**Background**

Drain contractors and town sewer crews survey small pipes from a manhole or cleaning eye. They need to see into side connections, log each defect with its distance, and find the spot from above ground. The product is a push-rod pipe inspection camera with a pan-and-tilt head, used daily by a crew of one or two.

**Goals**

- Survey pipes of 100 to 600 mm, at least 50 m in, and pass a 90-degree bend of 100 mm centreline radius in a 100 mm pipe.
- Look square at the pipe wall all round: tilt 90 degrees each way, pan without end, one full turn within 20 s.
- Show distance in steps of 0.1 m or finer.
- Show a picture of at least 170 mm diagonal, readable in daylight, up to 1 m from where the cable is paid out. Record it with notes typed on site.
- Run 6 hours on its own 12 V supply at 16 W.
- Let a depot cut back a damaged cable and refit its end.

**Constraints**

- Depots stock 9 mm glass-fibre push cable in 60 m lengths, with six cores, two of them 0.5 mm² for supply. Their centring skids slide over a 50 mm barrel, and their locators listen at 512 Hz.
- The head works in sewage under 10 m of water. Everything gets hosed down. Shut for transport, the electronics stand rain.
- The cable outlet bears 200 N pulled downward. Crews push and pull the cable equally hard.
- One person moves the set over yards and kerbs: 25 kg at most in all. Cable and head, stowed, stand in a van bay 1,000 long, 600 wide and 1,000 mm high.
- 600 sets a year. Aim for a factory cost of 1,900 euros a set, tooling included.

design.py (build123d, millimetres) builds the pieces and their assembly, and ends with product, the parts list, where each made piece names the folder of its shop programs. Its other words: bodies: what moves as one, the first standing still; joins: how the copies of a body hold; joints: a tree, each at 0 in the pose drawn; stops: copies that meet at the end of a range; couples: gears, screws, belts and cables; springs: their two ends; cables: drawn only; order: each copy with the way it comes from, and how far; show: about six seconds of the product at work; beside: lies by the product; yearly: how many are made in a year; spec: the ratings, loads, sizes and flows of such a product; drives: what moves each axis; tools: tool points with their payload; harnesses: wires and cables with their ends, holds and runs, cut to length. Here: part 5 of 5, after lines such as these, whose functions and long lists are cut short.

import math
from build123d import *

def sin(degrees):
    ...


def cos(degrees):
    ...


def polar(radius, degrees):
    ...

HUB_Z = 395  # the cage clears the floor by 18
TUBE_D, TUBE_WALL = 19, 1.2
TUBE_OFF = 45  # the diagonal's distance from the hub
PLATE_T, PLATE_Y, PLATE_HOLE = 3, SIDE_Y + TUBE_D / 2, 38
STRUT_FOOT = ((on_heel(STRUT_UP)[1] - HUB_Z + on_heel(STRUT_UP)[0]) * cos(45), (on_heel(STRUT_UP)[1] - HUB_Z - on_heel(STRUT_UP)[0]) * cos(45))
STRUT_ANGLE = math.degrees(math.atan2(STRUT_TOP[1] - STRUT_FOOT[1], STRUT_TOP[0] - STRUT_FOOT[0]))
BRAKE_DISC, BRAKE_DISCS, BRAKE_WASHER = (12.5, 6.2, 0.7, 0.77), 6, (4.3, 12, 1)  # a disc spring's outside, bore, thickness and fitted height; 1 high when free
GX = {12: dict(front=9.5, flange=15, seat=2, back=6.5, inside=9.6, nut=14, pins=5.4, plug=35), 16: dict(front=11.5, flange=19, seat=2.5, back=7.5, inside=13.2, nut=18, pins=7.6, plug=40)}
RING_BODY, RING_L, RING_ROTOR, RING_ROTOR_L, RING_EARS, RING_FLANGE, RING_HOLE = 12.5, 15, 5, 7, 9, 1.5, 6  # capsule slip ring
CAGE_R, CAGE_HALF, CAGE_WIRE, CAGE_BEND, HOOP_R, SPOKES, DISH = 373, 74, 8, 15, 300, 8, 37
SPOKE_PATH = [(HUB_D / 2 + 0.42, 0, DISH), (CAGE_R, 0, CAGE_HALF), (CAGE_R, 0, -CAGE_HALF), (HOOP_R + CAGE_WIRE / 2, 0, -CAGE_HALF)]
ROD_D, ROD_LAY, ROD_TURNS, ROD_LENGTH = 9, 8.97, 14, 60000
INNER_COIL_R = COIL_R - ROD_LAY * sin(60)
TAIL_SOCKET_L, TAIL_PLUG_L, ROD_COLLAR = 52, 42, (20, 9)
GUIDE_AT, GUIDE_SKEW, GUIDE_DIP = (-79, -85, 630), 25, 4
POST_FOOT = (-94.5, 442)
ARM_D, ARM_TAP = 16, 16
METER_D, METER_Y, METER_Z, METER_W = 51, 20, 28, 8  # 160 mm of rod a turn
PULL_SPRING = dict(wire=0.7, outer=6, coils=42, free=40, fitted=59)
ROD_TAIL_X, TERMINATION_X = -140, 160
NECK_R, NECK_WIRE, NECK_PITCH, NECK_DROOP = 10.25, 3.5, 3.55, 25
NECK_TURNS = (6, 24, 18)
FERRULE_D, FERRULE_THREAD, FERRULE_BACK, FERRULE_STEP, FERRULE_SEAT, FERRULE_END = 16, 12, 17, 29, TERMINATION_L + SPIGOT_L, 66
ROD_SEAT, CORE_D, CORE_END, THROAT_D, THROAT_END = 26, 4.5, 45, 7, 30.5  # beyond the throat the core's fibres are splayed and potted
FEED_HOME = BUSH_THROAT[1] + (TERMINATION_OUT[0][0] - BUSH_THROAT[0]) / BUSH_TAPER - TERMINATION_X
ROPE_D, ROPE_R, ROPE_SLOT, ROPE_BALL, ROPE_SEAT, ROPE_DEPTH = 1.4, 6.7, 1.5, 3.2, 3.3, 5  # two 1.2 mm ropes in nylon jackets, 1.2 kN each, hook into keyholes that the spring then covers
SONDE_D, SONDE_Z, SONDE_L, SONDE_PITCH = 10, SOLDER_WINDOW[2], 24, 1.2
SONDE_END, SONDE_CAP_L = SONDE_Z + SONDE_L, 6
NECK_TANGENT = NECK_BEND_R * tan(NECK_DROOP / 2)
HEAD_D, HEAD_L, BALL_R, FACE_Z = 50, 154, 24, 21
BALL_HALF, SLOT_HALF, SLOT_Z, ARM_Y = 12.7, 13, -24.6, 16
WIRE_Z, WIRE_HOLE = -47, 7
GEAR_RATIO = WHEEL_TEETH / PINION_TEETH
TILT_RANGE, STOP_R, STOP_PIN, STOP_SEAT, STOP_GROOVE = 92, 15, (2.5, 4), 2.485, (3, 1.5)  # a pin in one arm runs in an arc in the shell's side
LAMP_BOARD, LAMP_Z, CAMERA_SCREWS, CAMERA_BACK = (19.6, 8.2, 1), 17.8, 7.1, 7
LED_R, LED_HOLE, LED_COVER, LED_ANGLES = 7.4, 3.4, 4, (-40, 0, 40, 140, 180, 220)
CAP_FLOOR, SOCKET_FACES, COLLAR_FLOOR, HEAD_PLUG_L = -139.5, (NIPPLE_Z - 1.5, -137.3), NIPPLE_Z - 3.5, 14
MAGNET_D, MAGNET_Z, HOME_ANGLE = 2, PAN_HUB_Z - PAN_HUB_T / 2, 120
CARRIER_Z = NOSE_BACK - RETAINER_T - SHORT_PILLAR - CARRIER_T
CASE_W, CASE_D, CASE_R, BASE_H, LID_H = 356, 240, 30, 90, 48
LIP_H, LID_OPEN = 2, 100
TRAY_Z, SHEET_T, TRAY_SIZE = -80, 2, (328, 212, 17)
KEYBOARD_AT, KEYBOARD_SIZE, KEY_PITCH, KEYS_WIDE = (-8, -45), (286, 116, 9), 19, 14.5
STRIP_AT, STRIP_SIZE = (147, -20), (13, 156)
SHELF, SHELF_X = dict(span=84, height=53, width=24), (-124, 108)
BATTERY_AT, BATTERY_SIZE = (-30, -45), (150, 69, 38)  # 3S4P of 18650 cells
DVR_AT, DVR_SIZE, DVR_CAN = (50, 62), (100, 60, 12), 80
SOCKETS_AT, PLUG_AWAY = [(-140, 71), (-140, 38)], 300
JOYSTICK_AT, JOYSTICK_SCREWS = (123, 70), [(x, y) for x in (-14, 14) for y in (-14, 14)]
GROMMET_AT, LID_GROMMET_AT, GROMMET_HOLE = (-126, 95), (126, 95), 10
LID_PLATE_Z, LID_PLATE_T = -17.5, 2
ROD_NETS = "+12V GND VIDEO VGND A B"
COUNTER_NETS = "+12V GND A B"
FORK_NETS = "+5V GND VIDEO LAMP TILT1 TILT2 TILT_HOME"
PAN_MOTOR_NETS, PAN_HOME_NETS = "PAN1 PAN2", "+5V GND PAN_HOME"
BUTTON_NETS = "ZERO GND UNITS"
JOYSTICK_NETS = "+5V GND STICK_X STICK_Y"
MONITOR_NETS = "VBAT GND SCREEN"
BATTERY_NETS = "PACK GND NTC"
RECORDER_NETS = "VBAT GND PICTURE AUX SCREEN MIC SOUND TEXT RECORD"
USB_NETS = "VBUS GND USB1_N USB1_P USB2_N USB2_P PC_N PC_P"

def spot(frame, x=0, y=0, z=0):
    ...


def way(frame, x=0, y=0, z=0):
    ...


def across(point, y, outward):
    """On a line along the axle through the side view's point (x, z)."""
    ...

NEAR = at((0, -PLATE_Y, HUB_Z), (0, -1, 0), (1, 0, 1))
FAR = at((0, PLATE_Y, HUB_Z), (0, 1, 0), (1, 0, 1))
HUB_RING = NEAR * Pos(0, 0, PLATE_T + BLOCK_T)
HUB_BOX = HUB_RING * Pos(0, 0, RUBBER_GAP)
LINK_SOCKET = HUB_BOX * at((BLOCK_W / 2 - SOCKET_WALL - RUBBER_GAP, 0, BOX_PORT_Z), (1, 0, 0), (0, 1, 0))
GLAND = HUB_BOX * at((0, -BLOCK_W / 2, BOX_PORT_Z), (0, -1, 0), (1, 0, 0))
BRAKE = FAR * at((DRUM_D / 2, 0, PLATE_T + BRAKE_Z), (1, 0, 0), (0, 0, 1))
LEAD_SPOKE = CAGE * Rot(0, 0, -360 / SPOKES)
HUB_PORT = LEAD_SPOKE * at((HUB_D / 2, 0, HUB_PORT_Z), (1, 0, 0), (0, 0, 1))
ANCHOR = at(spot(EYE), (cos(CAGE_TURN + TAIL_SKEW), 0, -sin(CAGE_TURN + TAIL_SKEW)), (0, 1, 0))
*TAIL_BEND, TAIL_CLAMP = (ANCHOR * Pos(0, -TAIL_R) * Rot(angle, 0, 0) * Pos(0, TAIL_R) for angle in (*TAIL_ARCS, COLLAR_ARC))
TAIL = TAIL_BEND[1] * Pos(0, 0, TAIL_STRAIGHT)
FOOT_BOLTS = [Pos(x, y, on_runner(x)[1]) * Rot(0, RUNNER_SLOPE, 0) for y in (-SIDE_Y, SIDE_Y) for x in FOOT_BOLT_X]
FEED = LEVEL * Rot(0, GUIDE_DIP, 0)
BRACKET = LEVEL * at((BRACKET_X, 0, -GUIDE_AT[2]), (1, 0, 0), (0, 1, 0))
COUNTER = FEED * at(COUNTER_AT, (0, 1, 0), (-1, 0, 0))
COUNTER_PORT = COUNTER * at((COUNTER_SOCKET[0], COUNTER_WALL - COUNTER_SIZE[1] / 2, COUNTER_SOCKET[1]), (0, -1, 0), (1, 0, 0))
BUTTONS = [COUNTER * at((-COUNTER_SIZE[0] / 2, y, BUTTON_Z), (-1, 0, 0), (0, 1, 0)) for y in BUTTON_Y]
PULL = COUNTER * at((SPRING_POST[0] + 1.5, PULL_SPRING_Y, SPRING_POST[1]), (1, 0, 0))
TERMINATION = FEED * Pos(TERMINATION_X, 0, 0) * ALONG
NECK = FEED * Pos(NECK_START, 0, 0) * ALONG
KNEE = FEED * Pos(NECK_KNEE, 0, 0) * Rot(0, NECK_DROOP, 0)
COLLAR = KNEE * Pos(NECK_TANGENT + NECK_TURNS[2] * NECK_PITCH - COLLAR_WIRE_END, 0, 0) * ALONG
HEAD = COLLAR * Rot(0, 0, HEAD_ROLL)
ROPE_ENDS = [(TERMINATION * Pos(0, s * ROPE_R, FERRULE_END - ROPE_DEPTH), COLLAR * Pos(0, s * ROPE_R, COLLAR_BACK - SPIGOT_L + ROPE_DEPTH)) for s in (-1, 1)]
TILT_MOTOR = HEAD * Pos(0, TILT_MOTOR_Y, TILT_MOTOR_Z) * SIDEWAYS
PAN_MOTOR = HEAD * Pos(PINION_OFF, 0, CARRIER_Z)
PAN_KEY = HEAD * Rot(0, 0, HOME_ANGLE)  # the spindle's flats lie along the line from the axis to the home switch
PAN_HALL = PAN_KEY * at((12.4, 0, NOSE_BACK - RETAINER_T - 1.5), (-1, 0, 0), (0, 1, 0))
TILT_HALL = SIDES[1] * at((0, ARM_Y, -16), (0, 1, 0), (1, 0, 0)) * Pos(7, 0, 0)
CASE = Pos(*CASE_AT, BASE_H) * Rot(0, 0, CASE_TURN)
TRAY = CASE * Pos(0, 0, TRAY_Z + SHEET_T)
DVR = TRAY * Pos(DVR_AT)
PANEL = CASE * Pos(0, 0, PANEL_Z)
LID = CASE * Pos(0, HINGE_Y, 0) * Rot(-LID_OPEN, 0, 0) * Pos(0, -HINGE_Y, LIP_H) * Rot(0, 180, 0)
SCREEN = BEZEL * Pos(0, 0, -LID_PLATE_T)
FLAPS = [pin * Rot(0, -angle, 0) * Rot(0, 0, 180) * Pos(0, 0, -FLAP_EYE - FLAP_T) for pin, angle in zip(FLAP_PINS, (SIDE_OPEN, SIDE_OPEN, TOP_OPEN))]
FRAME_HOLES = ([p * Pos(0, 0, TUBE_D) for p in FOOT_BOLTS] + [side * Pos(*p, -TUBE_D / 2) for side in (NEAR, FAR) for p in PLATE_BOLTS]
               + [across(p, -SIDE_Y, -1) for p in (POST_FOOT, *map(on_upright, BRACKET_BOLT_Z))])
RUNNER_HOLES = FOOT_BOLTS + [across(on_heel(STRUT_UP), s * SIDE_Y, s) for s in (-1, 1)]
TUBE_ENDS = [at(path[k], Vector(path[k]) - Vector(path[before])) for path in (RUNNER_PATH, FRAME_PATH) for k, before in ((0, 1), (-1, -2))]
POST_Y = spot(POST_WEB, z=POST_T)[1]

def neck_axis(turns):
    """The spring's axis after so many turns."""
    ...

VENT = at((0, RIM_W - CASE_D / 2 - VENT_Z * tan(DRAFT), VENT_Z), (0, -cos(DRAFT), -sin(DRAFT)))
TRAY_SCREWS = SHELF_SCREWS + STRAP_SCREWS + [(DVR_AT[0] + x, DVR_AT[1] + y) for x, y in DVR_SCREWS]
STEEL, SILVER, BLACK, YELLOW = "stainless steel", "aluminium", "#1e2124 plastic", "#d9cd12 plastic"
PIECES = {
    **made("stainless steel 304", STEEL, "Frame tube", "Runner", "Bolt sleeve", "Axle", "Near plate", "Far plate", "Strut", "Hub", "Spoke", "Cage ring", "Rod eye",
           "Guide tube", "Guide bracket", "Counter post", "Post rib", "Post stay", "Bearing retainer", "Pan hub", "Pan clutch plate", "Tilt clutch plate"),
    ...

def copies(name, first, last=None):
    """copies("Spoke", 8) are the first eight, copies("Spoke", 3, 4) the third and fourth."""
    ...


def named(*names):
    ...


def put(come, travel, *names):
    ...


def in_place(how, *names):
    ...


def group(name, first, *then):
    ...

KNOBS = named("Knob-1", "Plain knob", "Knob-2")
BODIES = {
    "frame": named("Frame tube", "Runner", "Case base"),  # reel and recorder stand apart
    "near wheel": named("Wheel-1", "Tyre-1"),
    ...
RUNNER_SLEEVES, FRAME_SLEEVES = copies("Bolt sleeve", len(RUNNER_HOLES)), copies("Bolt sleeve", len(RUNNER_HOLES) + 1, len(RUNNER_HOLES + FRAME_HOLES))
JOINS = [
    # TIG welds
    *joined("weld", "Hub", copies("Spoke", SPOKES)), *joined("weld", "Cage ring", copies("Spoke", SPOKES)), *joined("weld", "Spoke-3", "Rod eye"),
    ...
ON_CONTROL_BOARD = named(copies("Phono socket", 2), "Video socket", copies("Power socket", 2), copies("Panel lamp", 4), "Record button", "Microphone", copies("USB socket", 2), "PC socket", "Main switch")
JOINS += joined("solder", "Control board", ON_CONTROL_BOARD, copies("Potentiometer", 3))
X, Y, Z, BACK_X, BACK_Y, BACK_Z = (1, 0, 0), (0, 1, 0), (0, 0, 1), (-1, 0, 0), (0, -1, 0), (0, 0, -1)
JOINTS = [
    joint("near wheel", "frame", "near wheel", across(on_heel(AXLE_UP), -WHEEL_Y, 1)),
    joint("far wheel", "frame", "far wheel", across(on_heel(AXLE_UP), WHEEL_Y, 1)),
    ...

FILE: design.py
NOSE, REAR, GEARS, WIRES = way(HEAD, z=1), way(HEAD, z=-1), way(HEAD, y=1), way(HEAD, y=-1)
FACING, BEHIND, RIGHT, LEFT, COVER = way(LID, z=1), way(LID, z=-1), way(CASE, x=1), way(CASE, x=-1), way(COUNTER, z=1)
DRY_SIDE, AHEAD, ASTERN, LEVER = way(COUNTER, z=-1), way(FEED, x=1), way(FEED, x=-1), way(BRAKE, z=1)

# The neck is wired, potted and roped in the open. The spring comes up the rod and is wound on the collar while the ropes hang slack;
# then the ferrule is drawn back into the sleeve, and the cone is screwed on
NECK_ORDER = [
    group("collar", "Spring collar", put(NOSE, 30, "Head plug"), put(way(COLLAR, y=-1), 6, "Rope ball-2"), put(way(COLLAR, y=1), 6, "Rope ball-4")),
    group("spring", "Spring sleeve", {**put(AHEAD, 20, "Neck spring"), "lead": NECK_PITCH, "at": spot(NECK)}),
    group("neck", "Rod end", put(AHEAD, 35, "Rod ferrule"), in_place("poured", "Potting"), put(AHEAD, 15, "Sonde"), in_place("poured", "Joint potting"),
          put(way(COLLAR, y=-1), 6, "Rope ball-1"), put(way(COLLAR, y=1), 6, "Rope ball-3"), put(NOSE, 20, "@collar"), in_place("poured", "Lead potting"),
          put(ASTERN, 520, "@spring"), put(ASTERN, TERMINATION_X + FERRULE_END - ROD_TAIL_X, "Termination")),
    put(AHEAD, 10 - ROD_TAIL_X, "@neck"),
]

REEL_ORDER = [
    {"put": named("Runner")},
    *[put(way(p, z=1), 22, name) for p, name in zip(RUNNER_HOLES, RUNNER_SLEEVES)], put(Y, 320, "Axle"), put(way(TUBE_ENDS[0], z=1), 15, copies("Tube plug", 2)),
    group("frame", "Frame tube", *[put(way(p, z=1), 22, name) for p, name in zip(FRAME_HOLES, FRAME_SLEEVES)], put(way(TUBE_ENDS[2], z=1), 15, copies("Tube plug", 3, 4))),
    group("cage", "Hub", put(Y, 240, copies("Spoke", SPOKES)), put(BACK_Y, 90, "Cage ring"), put(BACK_Y, 30, "Rod eye")),
    # Each bearing is pressed on by its inner ring; the drum follows by hand, in sight, and the blocks slide over them
    group("cage on bearings", "@cage", put(BACK_Y, 40, "Near plate"), put(Y, 40, "Far plate"),
          put(BACK_Y, 25, "Hub bearing outer-1", "Hub bearing inner-1"), put(Y, 35, "Hub bearing outer-2", "Hub bearing inner-2"),
          put(Y, 20, "Brake drum"), put(BACK_Y, 15, "Drive bush"), put(BACK_Y, 25, "Bearing block"), put(Y, 40, "Brake block"),
          *[{"put": copies("Block screw", k, k + 3), "path": [way(side, z=-15), way(side, y=CAGE_R + 50)]} for k, side in ((1, NEAR), (5, FAR))],
          put(way(HUB_PORT, z=1), 10, "Hub grommet")),
    group("reel", "@frame", put(X, 520, "@cage on bearings"),
          put(BACK_Y, 40, copies("Frame bolt", 2)), put(Y, 40, copies("Frame bolt", 3, 4)), put(Y, 15, copies("Lock nut", 2)), put(BACK_Y, 15, copies("Lock nut", 3, 4))),
    put(Z, 160, "@reel"),
    put(way(FOOT_BOLTS[0], z=-1), 50, copies("Runner bolt", 4)), put(way(FOOT_BOLTS[0], z=1), 15, copies("Washer", 4)), put(way(FOOT_BOLTS[0], z=1), 15, copies("Dome nut", 4)),
    *[step for k, out, inward in ((1, BACK_Y, Y), (2, Y, BACK_Y)) for step in (
        put(out, 70, f"Strut spacer-{k}"), put(out, 70, f"Strut-{k}"), put(out, 70, f"Strut bolt-{k}", copies("Short bolt", 2 * k - 1, 2 * k)),
        put(inward, 12, f"Lock nut-{4 + k}", copies("Lock nut", 5 + 2 * k, 6 + 2 * k)),
        put(out, 65, f"Wheel spacer-{k}"), put(out, 60, f"Wheel-{k}", f"Tyre-{k}"), put(out, 15, f"Axle cap-{k}"))],
    group("brake", "Brake nut", *[put(way(BRAKE, z=-1), 15, name) for name in ("Brake washer", *copies("Brake spring", BRAKE_DISCS)[::-1], "Brake piston")]),
    put(LEVER, 20, "@brake"), put(LEVER, 50, "Brake screw"),
    put(BACK_Y, 20, "Slip ring-1", "Slip ring rotor-1"), put(BACK_Y, 20, copies("Slip ring screw", 2)),
    group("link socket", "Link socket", put(way(LINK_SOCKET, z=1), 15, "Socket seal")),
    group("hub box", "Hub box", {"put": ["@link socket"], "path": [way(LINK_SOCKET, z=-15), way(HUB_BOX, z=30)]}, put(way(LINK_SOCKET, z=1), 15, "Socket nut-1"), put(way(GLAND, z=1), 15, "Gland")),
    put(BACK_Y, 20, "Hub gasket-1"), put(BACK_Y, 30, "@hub box"),
    group("guide", "Guide bracket", put(Z, 20, "Guide tube"), put(DRY_SIDE, 10, "Post stay"), put(AHEAD, 20, "Guide bush-1"), put(ASTERN, 20, "Guide bush-2"),
          put(way(BRACKET, z=1), 10, "Spring anchor")),
    {"put": ["@guide"], "path": [(0, 3, 0), (170, 0, -105), (0, -220, 0)]},
    put(BACK_Y, 40, copies("Bracket bolt", 2)), put(Y, 10, copies("Lock nut", 11, 12)),
    group("meter wheel", "Meter wheel", put(DRY_SIDE, 15, "Meter magnet")),
    group("post", "Counter post", put(BACK_Y, 20, "Post rib")),
    group("counter", "Counter box", put(COVER, 30, "Meter pin"),
          {"put": named("Counter socket"), "path": [way(COUNTER_PORT, z=-12), way(COUNTER, z=-30)]}, put(way(COUNTER_PORT, z=1), 12, "Counter socket nut"),
          put(way(BUTTONS[0], z=1), 20, copies("Green button", 2)),
          put(DRY_SIDE, 30, copies("Board spacer", 3)), put(DRY_SIDE, 30, "Counter board"), put(DRY_SIDE, 35, copies("Counter board screw", 3)),
          put(way(COUNTER, y=-1), 15, "Spring post"), put(DRY_SIDE, 5, "Counter seal"), put(DRY_SIDE, 10, "Counter back"), put(DRY_SIDE, 12, copies("Back screw", 4)),
          put(COVER, 20, "@meter wheel"), put(COVER, 10, "Counter cover"), put(COVER, 12, copies("Small screw", 4)),
          put(DRY_SIDE, 10, "Pivot washer"), put(DRY_SIDE, 10, "@post"), put(DRY_SIDE, 30, "Pivot screw")),
    {"put": ["@counter"], "path": [(0, 0, -15), (-115, 0, 0), (0, 0, -80), (0, -220, 0)]},
    put(DRY_SIDE, 20, "Stay screw"), put(BACK_X, 60, "Post arm"), put(BACK_Y, 40, "Frame bolt-5"), put(Y, 25, "Short bolt-5"),
    put(way(COUNTER, y=-1), 30, "Counter spring"), put(way(COUNTER_PORT, z=1), 15, "Counter plug"),
    put(BACK_Y, 10, "Hub gasket-2"), put(BACK_Y, 10, "Hub box lid"), put(BACK_Y, 45, copies("Hub box screw", 4)),
    *NECK_ORDER,
    in_place("wound", "Rod coil", "Rod tail"), put(way(TAIL_CLAMP, y=1), 30, "Rod collar-1"), {"put": named("Rod collar-2"), "path": [way(TAIL_CLAMP, y=-12), way(ANCHOR, -250, -100, 160)]},
    put(way(TAIL, z=1), 25, "Tail socket"), put(way(TAIL, z=1), 12, "Tail plug"),
    in_place("tied", "Transport strap"),
]

HEAD_ORDER = [
    group("camera", "Camera", put(NOSE, 10, "Lamp board"), put(NOSE, 10, copies("Camera screw", 2))),
    group("face", "Camera face", put(NOSE, 5, copies("Lamp cover", len(LED_ANGLES)), "Window")),
    group("ball", "Camera shell", put(WIRES, 6, "Tilt magnet")),
    group("fork", "Fork", put(GEARS, 10, "Idler pin"), put(WIRES, 10, "Home switch-2"),
          put(WIRES, 45, "Gearmotor-2", "Gearmotor shaft-2"), put(GEARS, 14, copies("Motor screw", 3, 4)), put(GEARS, 10, "Pinion-2"), put(NOSE, 55, "@ball"),
          *[put(WIRES, 15, name) for name in ("Hollow trunnion", "Tilt seal-2", "Trunnion bush-2", "Trunnion circlip")],
          *[put(GEARS, 15, name) for name in ("Drive trunnion", "Stop pin", "Tilt seal-1", "Trunnion bush-1", "Tilt clutch plate-1", "Tilt wheel", "Tilt clutch plate-2",
                                              "Tilt clutch spring", "Clutch washer", "Clutch screw", "Idler")],
          put(REAR, 15, "Fork seal"), put(REAR, 20, "Spindle"), put(REAR, 50, copies("Flange screw", 4))),
    group("pan hub", "Pan hub", put(way(PAN_KEY, x=1), 6, "Pan magnet")),
    group("pan drive", "Motor carrier", put(NOSE, 8, "Wire bush"), put(REAR, 15, "Gearmotor-1", "Gearmotor shaft-1"), put(NOSE, 14, copies("Motor screw", 2)), put(NOSE, 10, "Pinion-1")),
    group("controller", "Head board", put(REAR, 10, "Contact block")),
    group("cap", "Rear cap", put(REAR, 12, "Seal-2", "Collar seal"), put(REAR, 20, "Head socket"), put(NOSE, 35, "Socket circlip"), put(NOSE, 15, "Barrel seal-2")),
    group("head", "Pan housing", put(NOSE, 8, "Seal-1"), put(REAR, 15, "Barrel seal-1"),
          put(REAR, 30, "Pan bearing outer-1", "Pan bearing inner-1"), put(REAR, 20, "Bearing spacer"), put(REAR, 15, "Pan bearing outer-2", "Pan bearing inner-2"), put(NOSE, 50, "@fork"),
          *[put(REAR, 15, name) for name in ("Spindle circlip", "Bearing retainer", "Home switch-1", "@pan hub", "Pan wheel", "Pan clutch plate", "Pan clutch spring", "Clutch circlip")],
          put(REAR, 20, copies("Short pillar", 3)), {"put": ["@pan drive"], "path": [way(HEAD, x=1.5), way(HEAD, z=-15)]}, put(REAR, 35, copies("Long pillar", 3)),
          put(REAR, 45, "Slip ring-2", "Slip ring rotor-2"), put(REAR, 40, copies("Slip ring screw", 3, 4)),
          put(REAR, 10, "@controller"), put(REAR, 32, copies("Small screw", 9, 11)), put(NOSE, 25, "@camera"), put(NOSE, 8, "@face"),
          put(GEARS, 10, "Cheek gasket-1"), put(GEARS, 10, "Cheek-1"), put(GEARS, 12, copies("Cheek screw", 6)),
          put(WIRES, 10, "Cheek gasket-2"), put(WIRES, 10, "Cheek-2"), put(WIRES, 12, copies("Cheek screw", 7, 12)),
          put(REAR, 85, "Barrel"), put(REAR, 45, "@cap")),
    put(NOSE, 30, "@head"),
]

RECORDER_ORDER = [
    group("tray", "Tray", put(BACK_Z, 5, copies("Clinch nut", len(TRAY_SCREWS))), put(Z, 10, "Battery", "Recorder module", copies("Keyboard bracket", 2)), put(Z, 45, "Battery strap"), put(Z, 60, copies("Case screw", 10))),
    group("control board", "Control board", put(Z, 10, ON_CONTROL_BOARD), *[put(Z, 30, f"Potentiometer-{k}", f"Potentiometer shaft-{k}") for k in (1, 2, 3)]),
    group("panel", "Panel", put(Z, 20, copies("Clinch standoff", 6), "Key strip"), put(Z, 10, "Grommet-1"), put(BACK_Z, 28, "Camera input", "Counter input"), put(Z, 15, copies("Socket nut", 2, 3)),
          put(BACK_Z, 50, "Joystick", "Joystick lever"), put(Z, 15, copies("Small screw", 5, 8)),
          put(BACK_Z, 45, "@control board"), put(BACK_Z, 15, copies("Case screw", 17, 22)), put(Z, 20, "Video socket nut", KNOBS)),
    group("shade", "Bezel", put(FACING, 15, "Left flap", "Right flap"), put(way(LID, y=-1), 22, "Flap pin-1", "Flap pin-3"), put(way(LID, y=1), 22, "Flap pin-2", "Flap pin-4")),
    group("monitor", "Lid plate", put(FACING, 10, "Grommet-2"), put(BEHIND, 10, "Screen"), put(FACING, 10, "@shade"), put(BEHIND, 30, copies("Bezel screw", 4))),
    group("top flap", "Top flap", put(way(FLAPS[2], z=-1), 5, copies("Flap strip", 2))),
    group("lid", "Case lid", put(FACING, 30, copies("Insert", 7, 12), "Lid gasket")),
    group("recorder", "Case base", put(Z, 95, copies("Insert", 6)), put(way(CASE, y=-1), 25, "Case handle", copies("Latch", 2)),
          put(LEFT, 41, "Case pin-5", "Case pin-8"), put(RIGHT, 41, "Case pin-6", "Case pin-7"),
          put(Z, 95, "@tray"), put(way(CASE * VENT, z=1), 30, "Vent valve"), put(Z, 95, copies("Panel pillar", 6)), put(Z, 35, "Keyboard"),
          put(Z, 20, "@lid"), put(RIGHT, 42, "Case pin-1", "Case pin-4"), put(LEFT, 42, "Case pin-2", "Case pin-3"),
          # The monitor's lead is threaded through both grommets and plugged in while monitor and panel are still held off
          put(FACING, 45, "@monitor"), put(Z, 45, "@panel"), put(FACING, 30, copies("Case screw", 23, 28)), put(Z, 25, copies("Case screw", 11, 16)),
          put(FACING, 15, "@top flap"), put(way(LID, x=-1), 22, "Flap pin-5"), put(way(LID, x=1), 22, "Flap pin-6")),
    put(Z, 20, "@recorder"),
    put(way(LINK_SOCKET, z=1), 15, "Reel plug-1"), put(Z, 15, "Recorder plug-1"),
]


# ---- Wiring
COLOURS = ("red", "black", "yellow", "white", "green", "blue", "orange", "violet", "grey")


def end(on, by, frame, where, out, row=X, **more):
    return {"on": named(on)[0], "by": by, "at": spot(frame, *where), "out": way(frame, *out), "row": way(frame, *row), **more}


def plug(board, ref, **more):
    return {"board": f"{board} board-1", "ref": ref, **more}


def hold(frame, where, along, **how):
    return {"at": spot(frame, *where), "along": way(frame, *along), **how}


def via(frame, *points):
    return [spot(frame, *p) for p in points]


def wires(nets, size, amps, start="a", finish="b", among=None, onto=None):
    """Pin to pin; among and onto are the longer lists of nets of the first and the second end. The first two wires carry the current."""
    first, second = (among or nets).split(), (onto or nets).split()
    return [[net, f"{start}.{first.index(net) + 1}", f"{finish}.{second.index(net) + 1}", f"{size} {COLOURS[first.index(net)]}", amps if k < 2 else 0.02] for k, net in enumerate(nets.split())]


def lead(name, after, a, b, run, nets, size, amps, holds=None, **cover):
    return {"name": name, "after": after, "ends": {"a": a, "b": b}, "holds": holds or {}, "runs": [{"via": ["a", *run, "b"], **cover}], "wires": wires(nets, size, amps)}


def spoke_tie(radius):
    (r0, _, z0), (r1, _, z1) = SPOKE_PATH[:2]
    return hold(LEAD_SPOKE, (radius, 0, z0 + (z1 - z0) * (radius - r0) / (r1 - r0) - CAGE_WIRE / 2 - 2.2), (r0 - r1, 0, z0 - z1), tie="Spoke-2")


def strut_tie(up):
    return hold(NEAR * Pos(STRUT_FOOT) * Rot(0, 0, STRUT_ANGLE), (up, 0, PLATE_T - 3.15), BACK_X, tie="Strut-1")


# Five turns give the neck lead more slack than the retaining ropes have
NECK_COIL = [spot(NECK * neck_axis(19 + 0.75 * k), *polar(4, 60 * k)) for k in range(31)]
HARNESSES = [
    {"name": "Fork", "after": "Small screw-11",
     "ends": {"ring": end("Slip ring rotor-2", "lead", HEAD, (0, 0, CARRIER_Z + RING_ROTOR_L), Z, pitch=0.35),
              "motor": end("Gearmotor-2", "solder", TILT_MOTOR, (0, 4, -24), BACK_Z, pitch=2),
              "home": end("Home switch-2", "solder", TILT_HALL, (0, 1.5, 0.9), Y, pitch=1.27),
              "camera": end("Camera", "solder", HEAD, (4.5, 0.5, CAMERA_BACK - 0.7), BACK_X, Y, pitch=1.5),
              "lamps": plug("Lamp", "J1", out=REAR)},
     "holds": {"branch": hold(HEAD, (0, -19.5, -42), Z, body="fork"),
               "arm": hold(HEAD, (0, -ARM_Y - 1.1, -23), Z, by="glue", on="Fork-1"),
               "back": hold(HEAD, (-2, 2.5, CAMERA_BACK - 1.1), X, by="glue", on="Camera-1")},
     "runs": [["ring", 68, *via(HEAD, (0, 0, -56), (0, -5, WIRE_Z), (0, -14, WIRE_Z)), "branch"], ["branch", 12, "motor"], ["branch", 26, "home"],
              # A coil in the shell takes up the tilt, and the slack for soldering
              ["branch", 20, "arm", 111, *via(HEAD, (0, -21, -7), (0, -17, 0), (0, -9, 0), *[(7 * cos(60 * k), 0.75 * k - 4, -4.5 - 7.5 * sin(60 * k)) for k in range(1, 10)]), "back"],
              ["back", 6, "camera"], ["back", 22, *via(HEAD, (3.5, 2.5, 3), (4.5, 4.8, 4), (2.6, 7.1, 8)), "lamps"]],
     "wires": [wire for to, nets, amps in (("camera", "+5V GND VIDEO", 0.19), ("motor", "TILT1 TILT2", 0.15), ("home", "+5V GND TILT_HOME", 0.01))
               for wire in wires(nets, "AWG32 PTFE", amps, "ring", to, FORK_NETS)]
     + [["+5V", "camera.1", "lamps.1", "AWG32 PTFE red", 0.12], ["LAMP", "ring.4", "lamps.2", "AWG32 PTFE white", 0.12]]},
    lead("Pan slip ring", "Small screw-11", plug("Head", "J2"), end("Slip ring-2", "lead", HEAD, (0, 0, CARRIER_Z - RING_L), BACK_Z, pitch=0.35),
         [55, *via(HEAD, (-6.5, -11, -109.5), (-8.5, -7, -104.5), (-8.5, -3, -111.5), (-4.5, -1.5, -121.5))], FORK_NETS, "AWG32 PTFE", 0.15),
    lead("Pan motor", "Small screw-11", plug("Head", "J3"), end("Gearmotor-1", "solder", PAN_MOTOR, (0, 4.5, -24.7), Y, pitch=2),
         [50, *via(HEAD, (-1.5, 12, -111.5), (4, 8, -107.5), (10, 8, -111.5), (14, 10, -119.5))], PAN_MOTOR_NETS, "AWG30 PTFE", 0.15),
    lead("Pan home switch", "Small screw-11", plug("Head", "J4"), end("Home switch-1", "lead", PAN_HALL, (0, 1.5, 0.5), Y, pitch=1.27),
         [35, *via(HEAD, (*polar(14.5, HOME_ANGLE + 20), CARRIER_Z + 1))], PAN_HOME_NETS, "AWG32 PTFE", 0.01),
    # The neck floods, so its lead has PVC insulation, to which the potting bonds
    lead("Neck lead", "@collar", end("Sonde", "solder", TERMINATION, (0, 0, SONDE_END), Z, pitch=SONDE_PITCH),
         end("Head plug", "lead", COLLAR, (0, 0, COLLAR_FLOOR - HEAD_PLUG_L), BACK_Z, pitch=0.8), [160, *NECK_COIL], ROD_NETS, "AWG28 PVC flex", 0.45, cover="sleeve"),
    lead("Rod cores", "Sonde-1", end("Rod end", "lead", TERMINATION, (0, 0, CORE_END), Z, Y, pitch=0.7), end("Sonde", "solder", TERMINATION, (0, 0, SONDE_Z), BACK_Z, Y, pitch=SONDE_PITCH),
         [14], ROD_NETS, "AWG26", 0.29),
    lead("Cage lead", "Tail plug-1", end("Tail socket", "push-pull 6", TAIL, (0, 0, TAIL_SOCKET_L + TAIL_PLUG_L - 8), Z, drawn="Tail plug-1", fitted_in_place=True),
         end("Slip ring rotor-1", "lead", HUB_RING, (0, 0, -RING_ROTOR_L), BACK_Z, pitch=0.5),
         [160, (254, 42, 472), (218, 38, 472), (188, 46, 509), "outer", 127, "inner", 57, "port", 171, *via(LEAD_SPOKE, (0, 0, 6), (0, 0, -100))],
         ROD_NETS, "AWG26", 0.29, {"outer": spoke_tie(190), "inner": spoke_tie(65), "port": hold(HUB_PORT, (0, 0, -1), BACK_Z, by="Hub grommet-1")}, cover="sleeve"),
    lead("Hub slip ring", "@hub box", end("Slip ring-1", "lead", HUB_RING, (0, 0, RING_L), Z, pitch=0.5), end("Link socket", "solder", LINK_SOCKET, (0, 2.5, -GX[16]["back"]), BACK_Z, pitch=1.8),
         [65, *via(HUB_RING, (-6, 4, 24), (-10, 14, 21), (0, 17, 19), (7, 6, 19))], ROD_NETS, "AWG26", 0.29),
    {"name": "Counter lead", "after": "Counter plug-1",
     "ends": {"plug": end("Counter socket", "M12 4", COUNTER_PORT, (0, 0, GX[12]["plug"]), Z, drawn="Counter plug-1"),
              "strip": hold(GLAND, (0, 0, -12), BACK_Z, by="strip"),
              "link": end("Link socket", "solder", LINK_SOCKET, (0, -2.5, -GX[16]["back"]), BACK_Z, pitch=1.8)},
     "holds": {"post": hold(across(POST_FOOT, POST_Y, -1), (-ARM_D / 2 - 2.1, 0, 28), Z, tie="Post arm-1"),
               "frame": hold(NEAR, (-TUBE_OFF - TUBE_D / 2 - 2.1, 52, -TUBE_D / 2), BACK_Y, tie="Frame tube-1"),
               "gland": hold(GLAND, (0, 0, 6), BACK_Z, by="Gland-1")},
     "runs": [["plug", 126, (-60, -57, 490), (-95, -57, 462), "post", 90, (-106, -100, 428), (-97, -114, 410), "frame", 215, *via(NEAR, (-64, -10, 10), (-50, -62, 35), (-15, -76, 41)),
               "gland", 18, "strip"], ["strip", 29, "link"]],
     "cables": [{"kind": "4x0.14 cable", "d": 4, "from": "plug", "to": "strip", "cores": [[net, str(k + 1), str(k + 1), COLOURS[k], 0.03] for k, net in enumerate(COUNTER_NETS.split())]}],
     "wires": wires(COUNTER_NETS, "0.14 mm2", 0.03, "strip", "link", onto=ROD_NETS)},
    lead("Counter socket", "Spring post-1", plug("Counter", "J1"), end("Counter socket", "solder", COUNTER_PORT, (0, 0, -GX[12]["back"]), BACK_Z, pitch=2),
         [38, *via(COUNTER, (0, -9, 7), (-9, -9, 12))], COUNTER_NETS, "AWG28", 0.03),
    {"name": "Counter buttons", "after": "Spring post-1",
     "ends": {"board": plug("Counter", "J2"), **{name: end(f"Green button-{k + 1}", "solder", BUTTONS[k], (0, 0, -12), BACK_Z, pitch=2.5) for k, name in enumerate(("zero", "units"))}},
     "runs": [["board", 30, *via(COUNTER, (-13, 6, 9)), "zero"], ["board", 30, *via(COUNTER, (-14, -4, 9)), "units"]],
     "wires": wires("ZERO GND", "AWG28", 0.01, "board", "zero", BUTTON_NETS) + wires("UNITS GND", "AWG28", 0.01, "board", "units", BUTTON_NETS)},
    # The link cable is plugged in for work, and lies on the floor behind the reel
    {"name": "Link cable", "after": "Recorder plug-1",
     "ends": {"reel": end("Link socket", "M17 6", LINK_SOCKET, (0, 0, GX[16]["plug"]), Z, drawn="Reel plug-1"),
              "recorder": end("Camera input", "M17 6", PANEL, (*SOCKETS_AT[0], GX[16]["plug"]), Z, drawn="Recorder plug-1")},
     "holds": {"upper": strut_tie(248), "lower": strut_tie(148)},
     "runs": [["reel", 230, (78, -162, 454), (106, -146, 432), (114, -129, 372), (122, -125, 320), "upper", 100, "lower", 1680, (222, -108, 150), (240, -97, 80), (262, -92, 18), (305, -60, 3.1),
               (315, 60, 3.1), (270, 180, 3.1), *via(CASE, (420, 175, 3.1 - BASE_H), (180, 140, 3.1 - BASE_H), (-150, 138, 3.1 - BASE_H), (-196, 118, -62), (-203, 98, -5), (-176, 83, 56)), "recorder"]],
     "cables": [{"kind": "6x0.25 screened cable", "d": 6.1, "from": "reel", "to": "recorder",
                 "cores": [[net, str(k + 1), str(k + 1), COLOURS[k], 0.5 if k < 2 else 0.02] for k, net in enumerate(ROD_NETS.split())]}]},
    lead("Battery lead", "Keyboard-1", plug("Control", "J1"), end("Battery", "lead", TRAY * Pos(BATTERY_AT), (BATTERY_SIZE[0] / 2, 10, 20), X, Y),
         [105, *via(CASE, (70, 26, -56), (92, 22, -64)), "tape", 70], BATTERY_NETS, "AWG22", 1.3, {"tape": hold(TRAY, (80, 0, 1.9), BACK_Y, by="tape", on="Tray-1")}),
    *[lead(name, "Case screw-22", plug("Control", ref), end(name, "solder", PANEL * Pos(p), (0, 0, -GX[16]["back"]), BACK_Z, pitch=2), [75, *via(CASE, (-120, p[1] - 6, -56))], nets, "AWG26", 0.29)
      for name, ref, p, nets in zip(("Camera input", "Counter input"), ("J2", "J3"), SOCKETS_AT, (ROD_NETS, COUNTER_NETS))],
    lead("Joystick lead", "Case screw-22", plug("Control", "J4"), end("Joystick", "lead", PANEL * Pos(JOYSTICK_AT), (0, 0, -22), BACK_Z), [75, *via(CASE, (106, 50, -57))], JOYSTICK_NETS, "AWG26", 0.01),
    lead("Recorder loom", "Keyboard-1", plug("Control", "J6"), end("Recorder module", "JST XH 9", DVR, (-DVR_CAN / 2, -11, 7), BACK_X, Y),
         [125, *via(CASE, (-25, 55, -52), (-55, 53, -60), (-30, 51, -71))], RECORDER_NETS, "AWG26", 0.35),
    lead("USB loom", "Keyboard-1", plug("Control", "J7"), end("Recorder module", "JST PH 8", DVR, (-DVR_CAN / 2, 12, 7), BACK_X, Y),
         [135, *via(CASE, (15, 70, -54), (-35, 78, -58), (-15, 74, -71))], USB_NETS, "AWG28", 0.5, cover="twisted"),
    lead("Keyboard lead", "Keyboard-1", end("Keyboard", "lead", TRAY * Pos(*KEYBOARD_AT, SHELF["height"]), (20, 50, 0), BACK_Z), end("Recorder module", "JST PH 4", DVR, (-15, 2 - DVR_SIZE[1] / 2, 7), BACK_Y),
         [80, *via(CASE, (14, 3, -55), (30, 10, -70))], "VBUS GND KEYS_N KEYS_P", "AWG28", 0.05, cover="twisted"),
    lead("Key strip lead", "Keyboard-1", end("Key strip", "lead", PANEL * Pos(STRIP_AT), (0, 0, SHEET_T - 5), BACK_Z, Y), end("Recorder module", "JST PH 2", DVR, (DVR_CAN / 2, 0, 7), X, Y),
         [135, *via(CASE, (147, -40, -50), (142, -35, -75)), "tape", 70], "KEYS GND", "AWG26", 0.01, {"tape": hold(TRAY, (135, 25, 1.1), Y, by="tape", on="Tray-1")}),
    lead("Monitor lead", "Case pin-3", plug("Control", "J5", fitted_in_place=True), end("Screen", "JST PH 3", SCREEN, (45, 15, -12), X, Y),
         [80, *via(CASE, (-108, 90, -56), (-126, 95, -38)), "panel", 100, *via(CASE, (-133, 102, 20)), "lid", 145, *via(LID, (120, 80, -37), (85, 20, -33))], MONITOR_NETS, "AWG26 silicone", 0.5,
         {"panel": hold(PANEL, (*GROMMET_AT, 1), Z, by="Grommet-1"), "lid": hold(LID, (*LID_GROMMET_AT, LID_PLATE_Z + 1), BACK_Z, by="Grommet-2")}, cover="sleeve"),
]

# The rod between the coil and the guide, and the two ropes that keep the neck from stretching
CABLES = [
    {"d": ROD_D, "finish": YELLOW, "through": [
        ["cage", (0, 22, HUB_Z - INNER_COIL_R + ROD_LAY * sin(60)), X], ["frame", (245, 22, 147), (0.72, 0, 0.69)], ["frame", (296, 26, 382), (-0.05, 0, 1)], ["frame", (236, 27, 557), (-0.6, -0.05, 0.8)],
        ["frame", spot(FEED, ROD_TAIL_X - 4), way(FEED, x=1)], ["rod", spot(FEED, ROD_TAIL_X + 2), way(FEED, x=1)]]},
    *[{"d": ROPE_D, "finish": STEEL, "through": [
        ["rod", spot(rear), AHEAD], ["rod", spot(NECK * neck_axis(sum(NECK_TURNS[:2]) / 2), y=s * ROPE_R), way(NECK * neck_axis(sum(NECK_TURNS[:2]) / 2), z=1)],
        ["barrel", spot(KNEE, NECK_TANGENT, s * ROPE_R), NOSE], ["barrel", spot(front), NOSE]]} for s, (rear, front) in zip((-1, 1), ROPE_ENDS)],
]

# At 5 V the gearmotor gives 0.08 N m steadily, 0.16 N m at the current limit and 12.5 rpm unloaded; each mesh passes 93%
# Each axis loses about 0.07 N m in its seals, 0.13 at 10 bar
product = {
    "name": "Push-rod pipe inspection camera with pan-and-tilt head",
    "yearly": 600,
    "pieces": PIECES,
    "bodies": BODIES,
    "joins": JOINS,
    "joints": JOINTS,
    "stops": [{"joint": "feed", "at": FEED_HOME, "between": named("Termination", "Guide bush-1")},
              {"joint": "brake", "at": 0, "between": named("Brake screw", "Brake washer")},
              *[{"joint": "tilt", "at": s * TILT_RANGE, "between": named("Camera shell", "Stop pin")} for s in (-1, 1)],
              {"joint": "counter", "at": 0, "between": named("Meter wheel", "Rod end")},
              {"joint": "lid", "at": 0, "between": named("Case lid", "Case base")},
              {"joint": "lid", "at": LID_OPEN, "between": named("Case lid", "Case base")}],
    "couples": [{"follows": "pan pinion", "drive": "pan", "ratio": -GEAR_RATIO, "between": named("Pinion-1", "Pan wheel")},
                {"follows": "idler", "drive": "tilt", "ratio": -1, "between": named("Idler", "Tilt wheel")},
                {"follows": "tilt pinion", "drive": "idler", "ratio": -GEAR_RATIO, "between": named("Pinion-2", "Idler")},
                {"follows": "cage", "drive": "feed", "ratio": -math.degrees(1 / INNER_COIL_R), "cable": True},  # 2% less on the outer layer
                {"follows": "meter wheel", "drive": "feed", "ratio": math.degrees(2 / METER_D), "between": named("Meter wheel", "Rod end"), "friction": True}],
    "drives": [{"joint": "pan", "by": named("Gearmotor-1", "Gearmotor shaft-1"), "rated": 0.17, "peak": 0.35, "speed": 32},
               {"joint": "tilt", "by": named("Gearmotor-2", "Gearmotor shaft-2"), "rated": 0.16, "peak": 0.32, "speed": 32}],
    "tools": [{"on": "Window-1", "at": spot(HEAD, z=FACE_Z), "payload_kg": 0}],
    "springs": [{"copy": "Counter spring-1", "from": ["counter", spot(PULL)], "to": ["frame", spot(PULL, z=PULL_SPRING["fitted"])]}],
    # VBAT, 9.6 to 12.6 V, 1.3 A: from the 8.8 Ah pack by the battery lead, fuse F1 (2 A) and the main switch, which also stops the drives; there is no stop button
    #   to the monitor (0.5 A, monitor lead) and the recorder (0.35 A, recorder loom)
    #   Charging, 1.5 A from a 19 V adapter: the control board's U5, which ends at 12.6 V and waits while the pack's thermistor reads under 0 or over 40 C
    # +12V, 0.3 A (0.45 A on a flat pack): from VBAT by fuse F2 (0.75 A), camera input and link cable, to the counter (counter lead)
    #   and to the head (hub slip ring, cage lead, rod cores, sonde, neck lead); the loop's 4.7 ohms leave it 7.5 V at least
    # 5 V in the head, 2 A at most: converter U4, for the camera (0.07 A), the lamps (0.12 A; Q1, by the fork's wires) and both gearmotors (0.15 A each)
    #   Pan and tilt motors: bridges A and B of U2 (1 A each, limited to 0.27 A), by the pan motor lead, and by the pan slip ring and the fork's wires
    #   Home switches: inputs of U1, by their lead and the fork's wires
    # 5 V in the counter, 0.03 A: its U1, for the wheel's two Hall latches and the buttons; the count returns on RS-485
    # 5 V in the recorder, 0.1 A: the control board's converter U1 (32 V, 2 A), from VBAT or the clamped adapter, for the joystick (joystick lead), knobs, lamps, the bus's bias,
    #   U4, which reads the difference across the video pair, and U6, which drives the video output
    # The reel's brake is set by hand
    "cables": CABLES,
    "harnesses": HARNESSES,
    "order": REEL_ORDER + HEAD_ORDER + RECORDER_ORDER,
    "beside": named("Case base"),
    "show": [{"move": {"brake": 450}, "seconds": 0.8},
             {"move": {"feed": 130, "neck": -NECK_DROOP}, "seconds": 1.4},
             {"light": True, "seconds": 0.3},
             {"move": {"tilt": 90, "joystick.tilt": 15}, "seconds": 1},
             {"move": {"pan": 360, "joystick.tilt": 0, "joystick.lean": 15}, "seconds": 2, "steady": True},
             {"move": {"tilt": -90, "joystick.tilt": -15, "joystick.lean": 0}, "seconds": 1.2},
             {"move": {"tilt": 0, "joystick.tilt": 0, "feed": 0, "neck": 0}, "seconds": 1.2}],
    "spec": {"grams": 20000, "volts": 12, "watts": 16, "run_hours": 6,
             "loads": [{"on": "Guide bush-1", "newtons": 200, "way": BACK_Z, "at": GUIDE_AT}]},
}
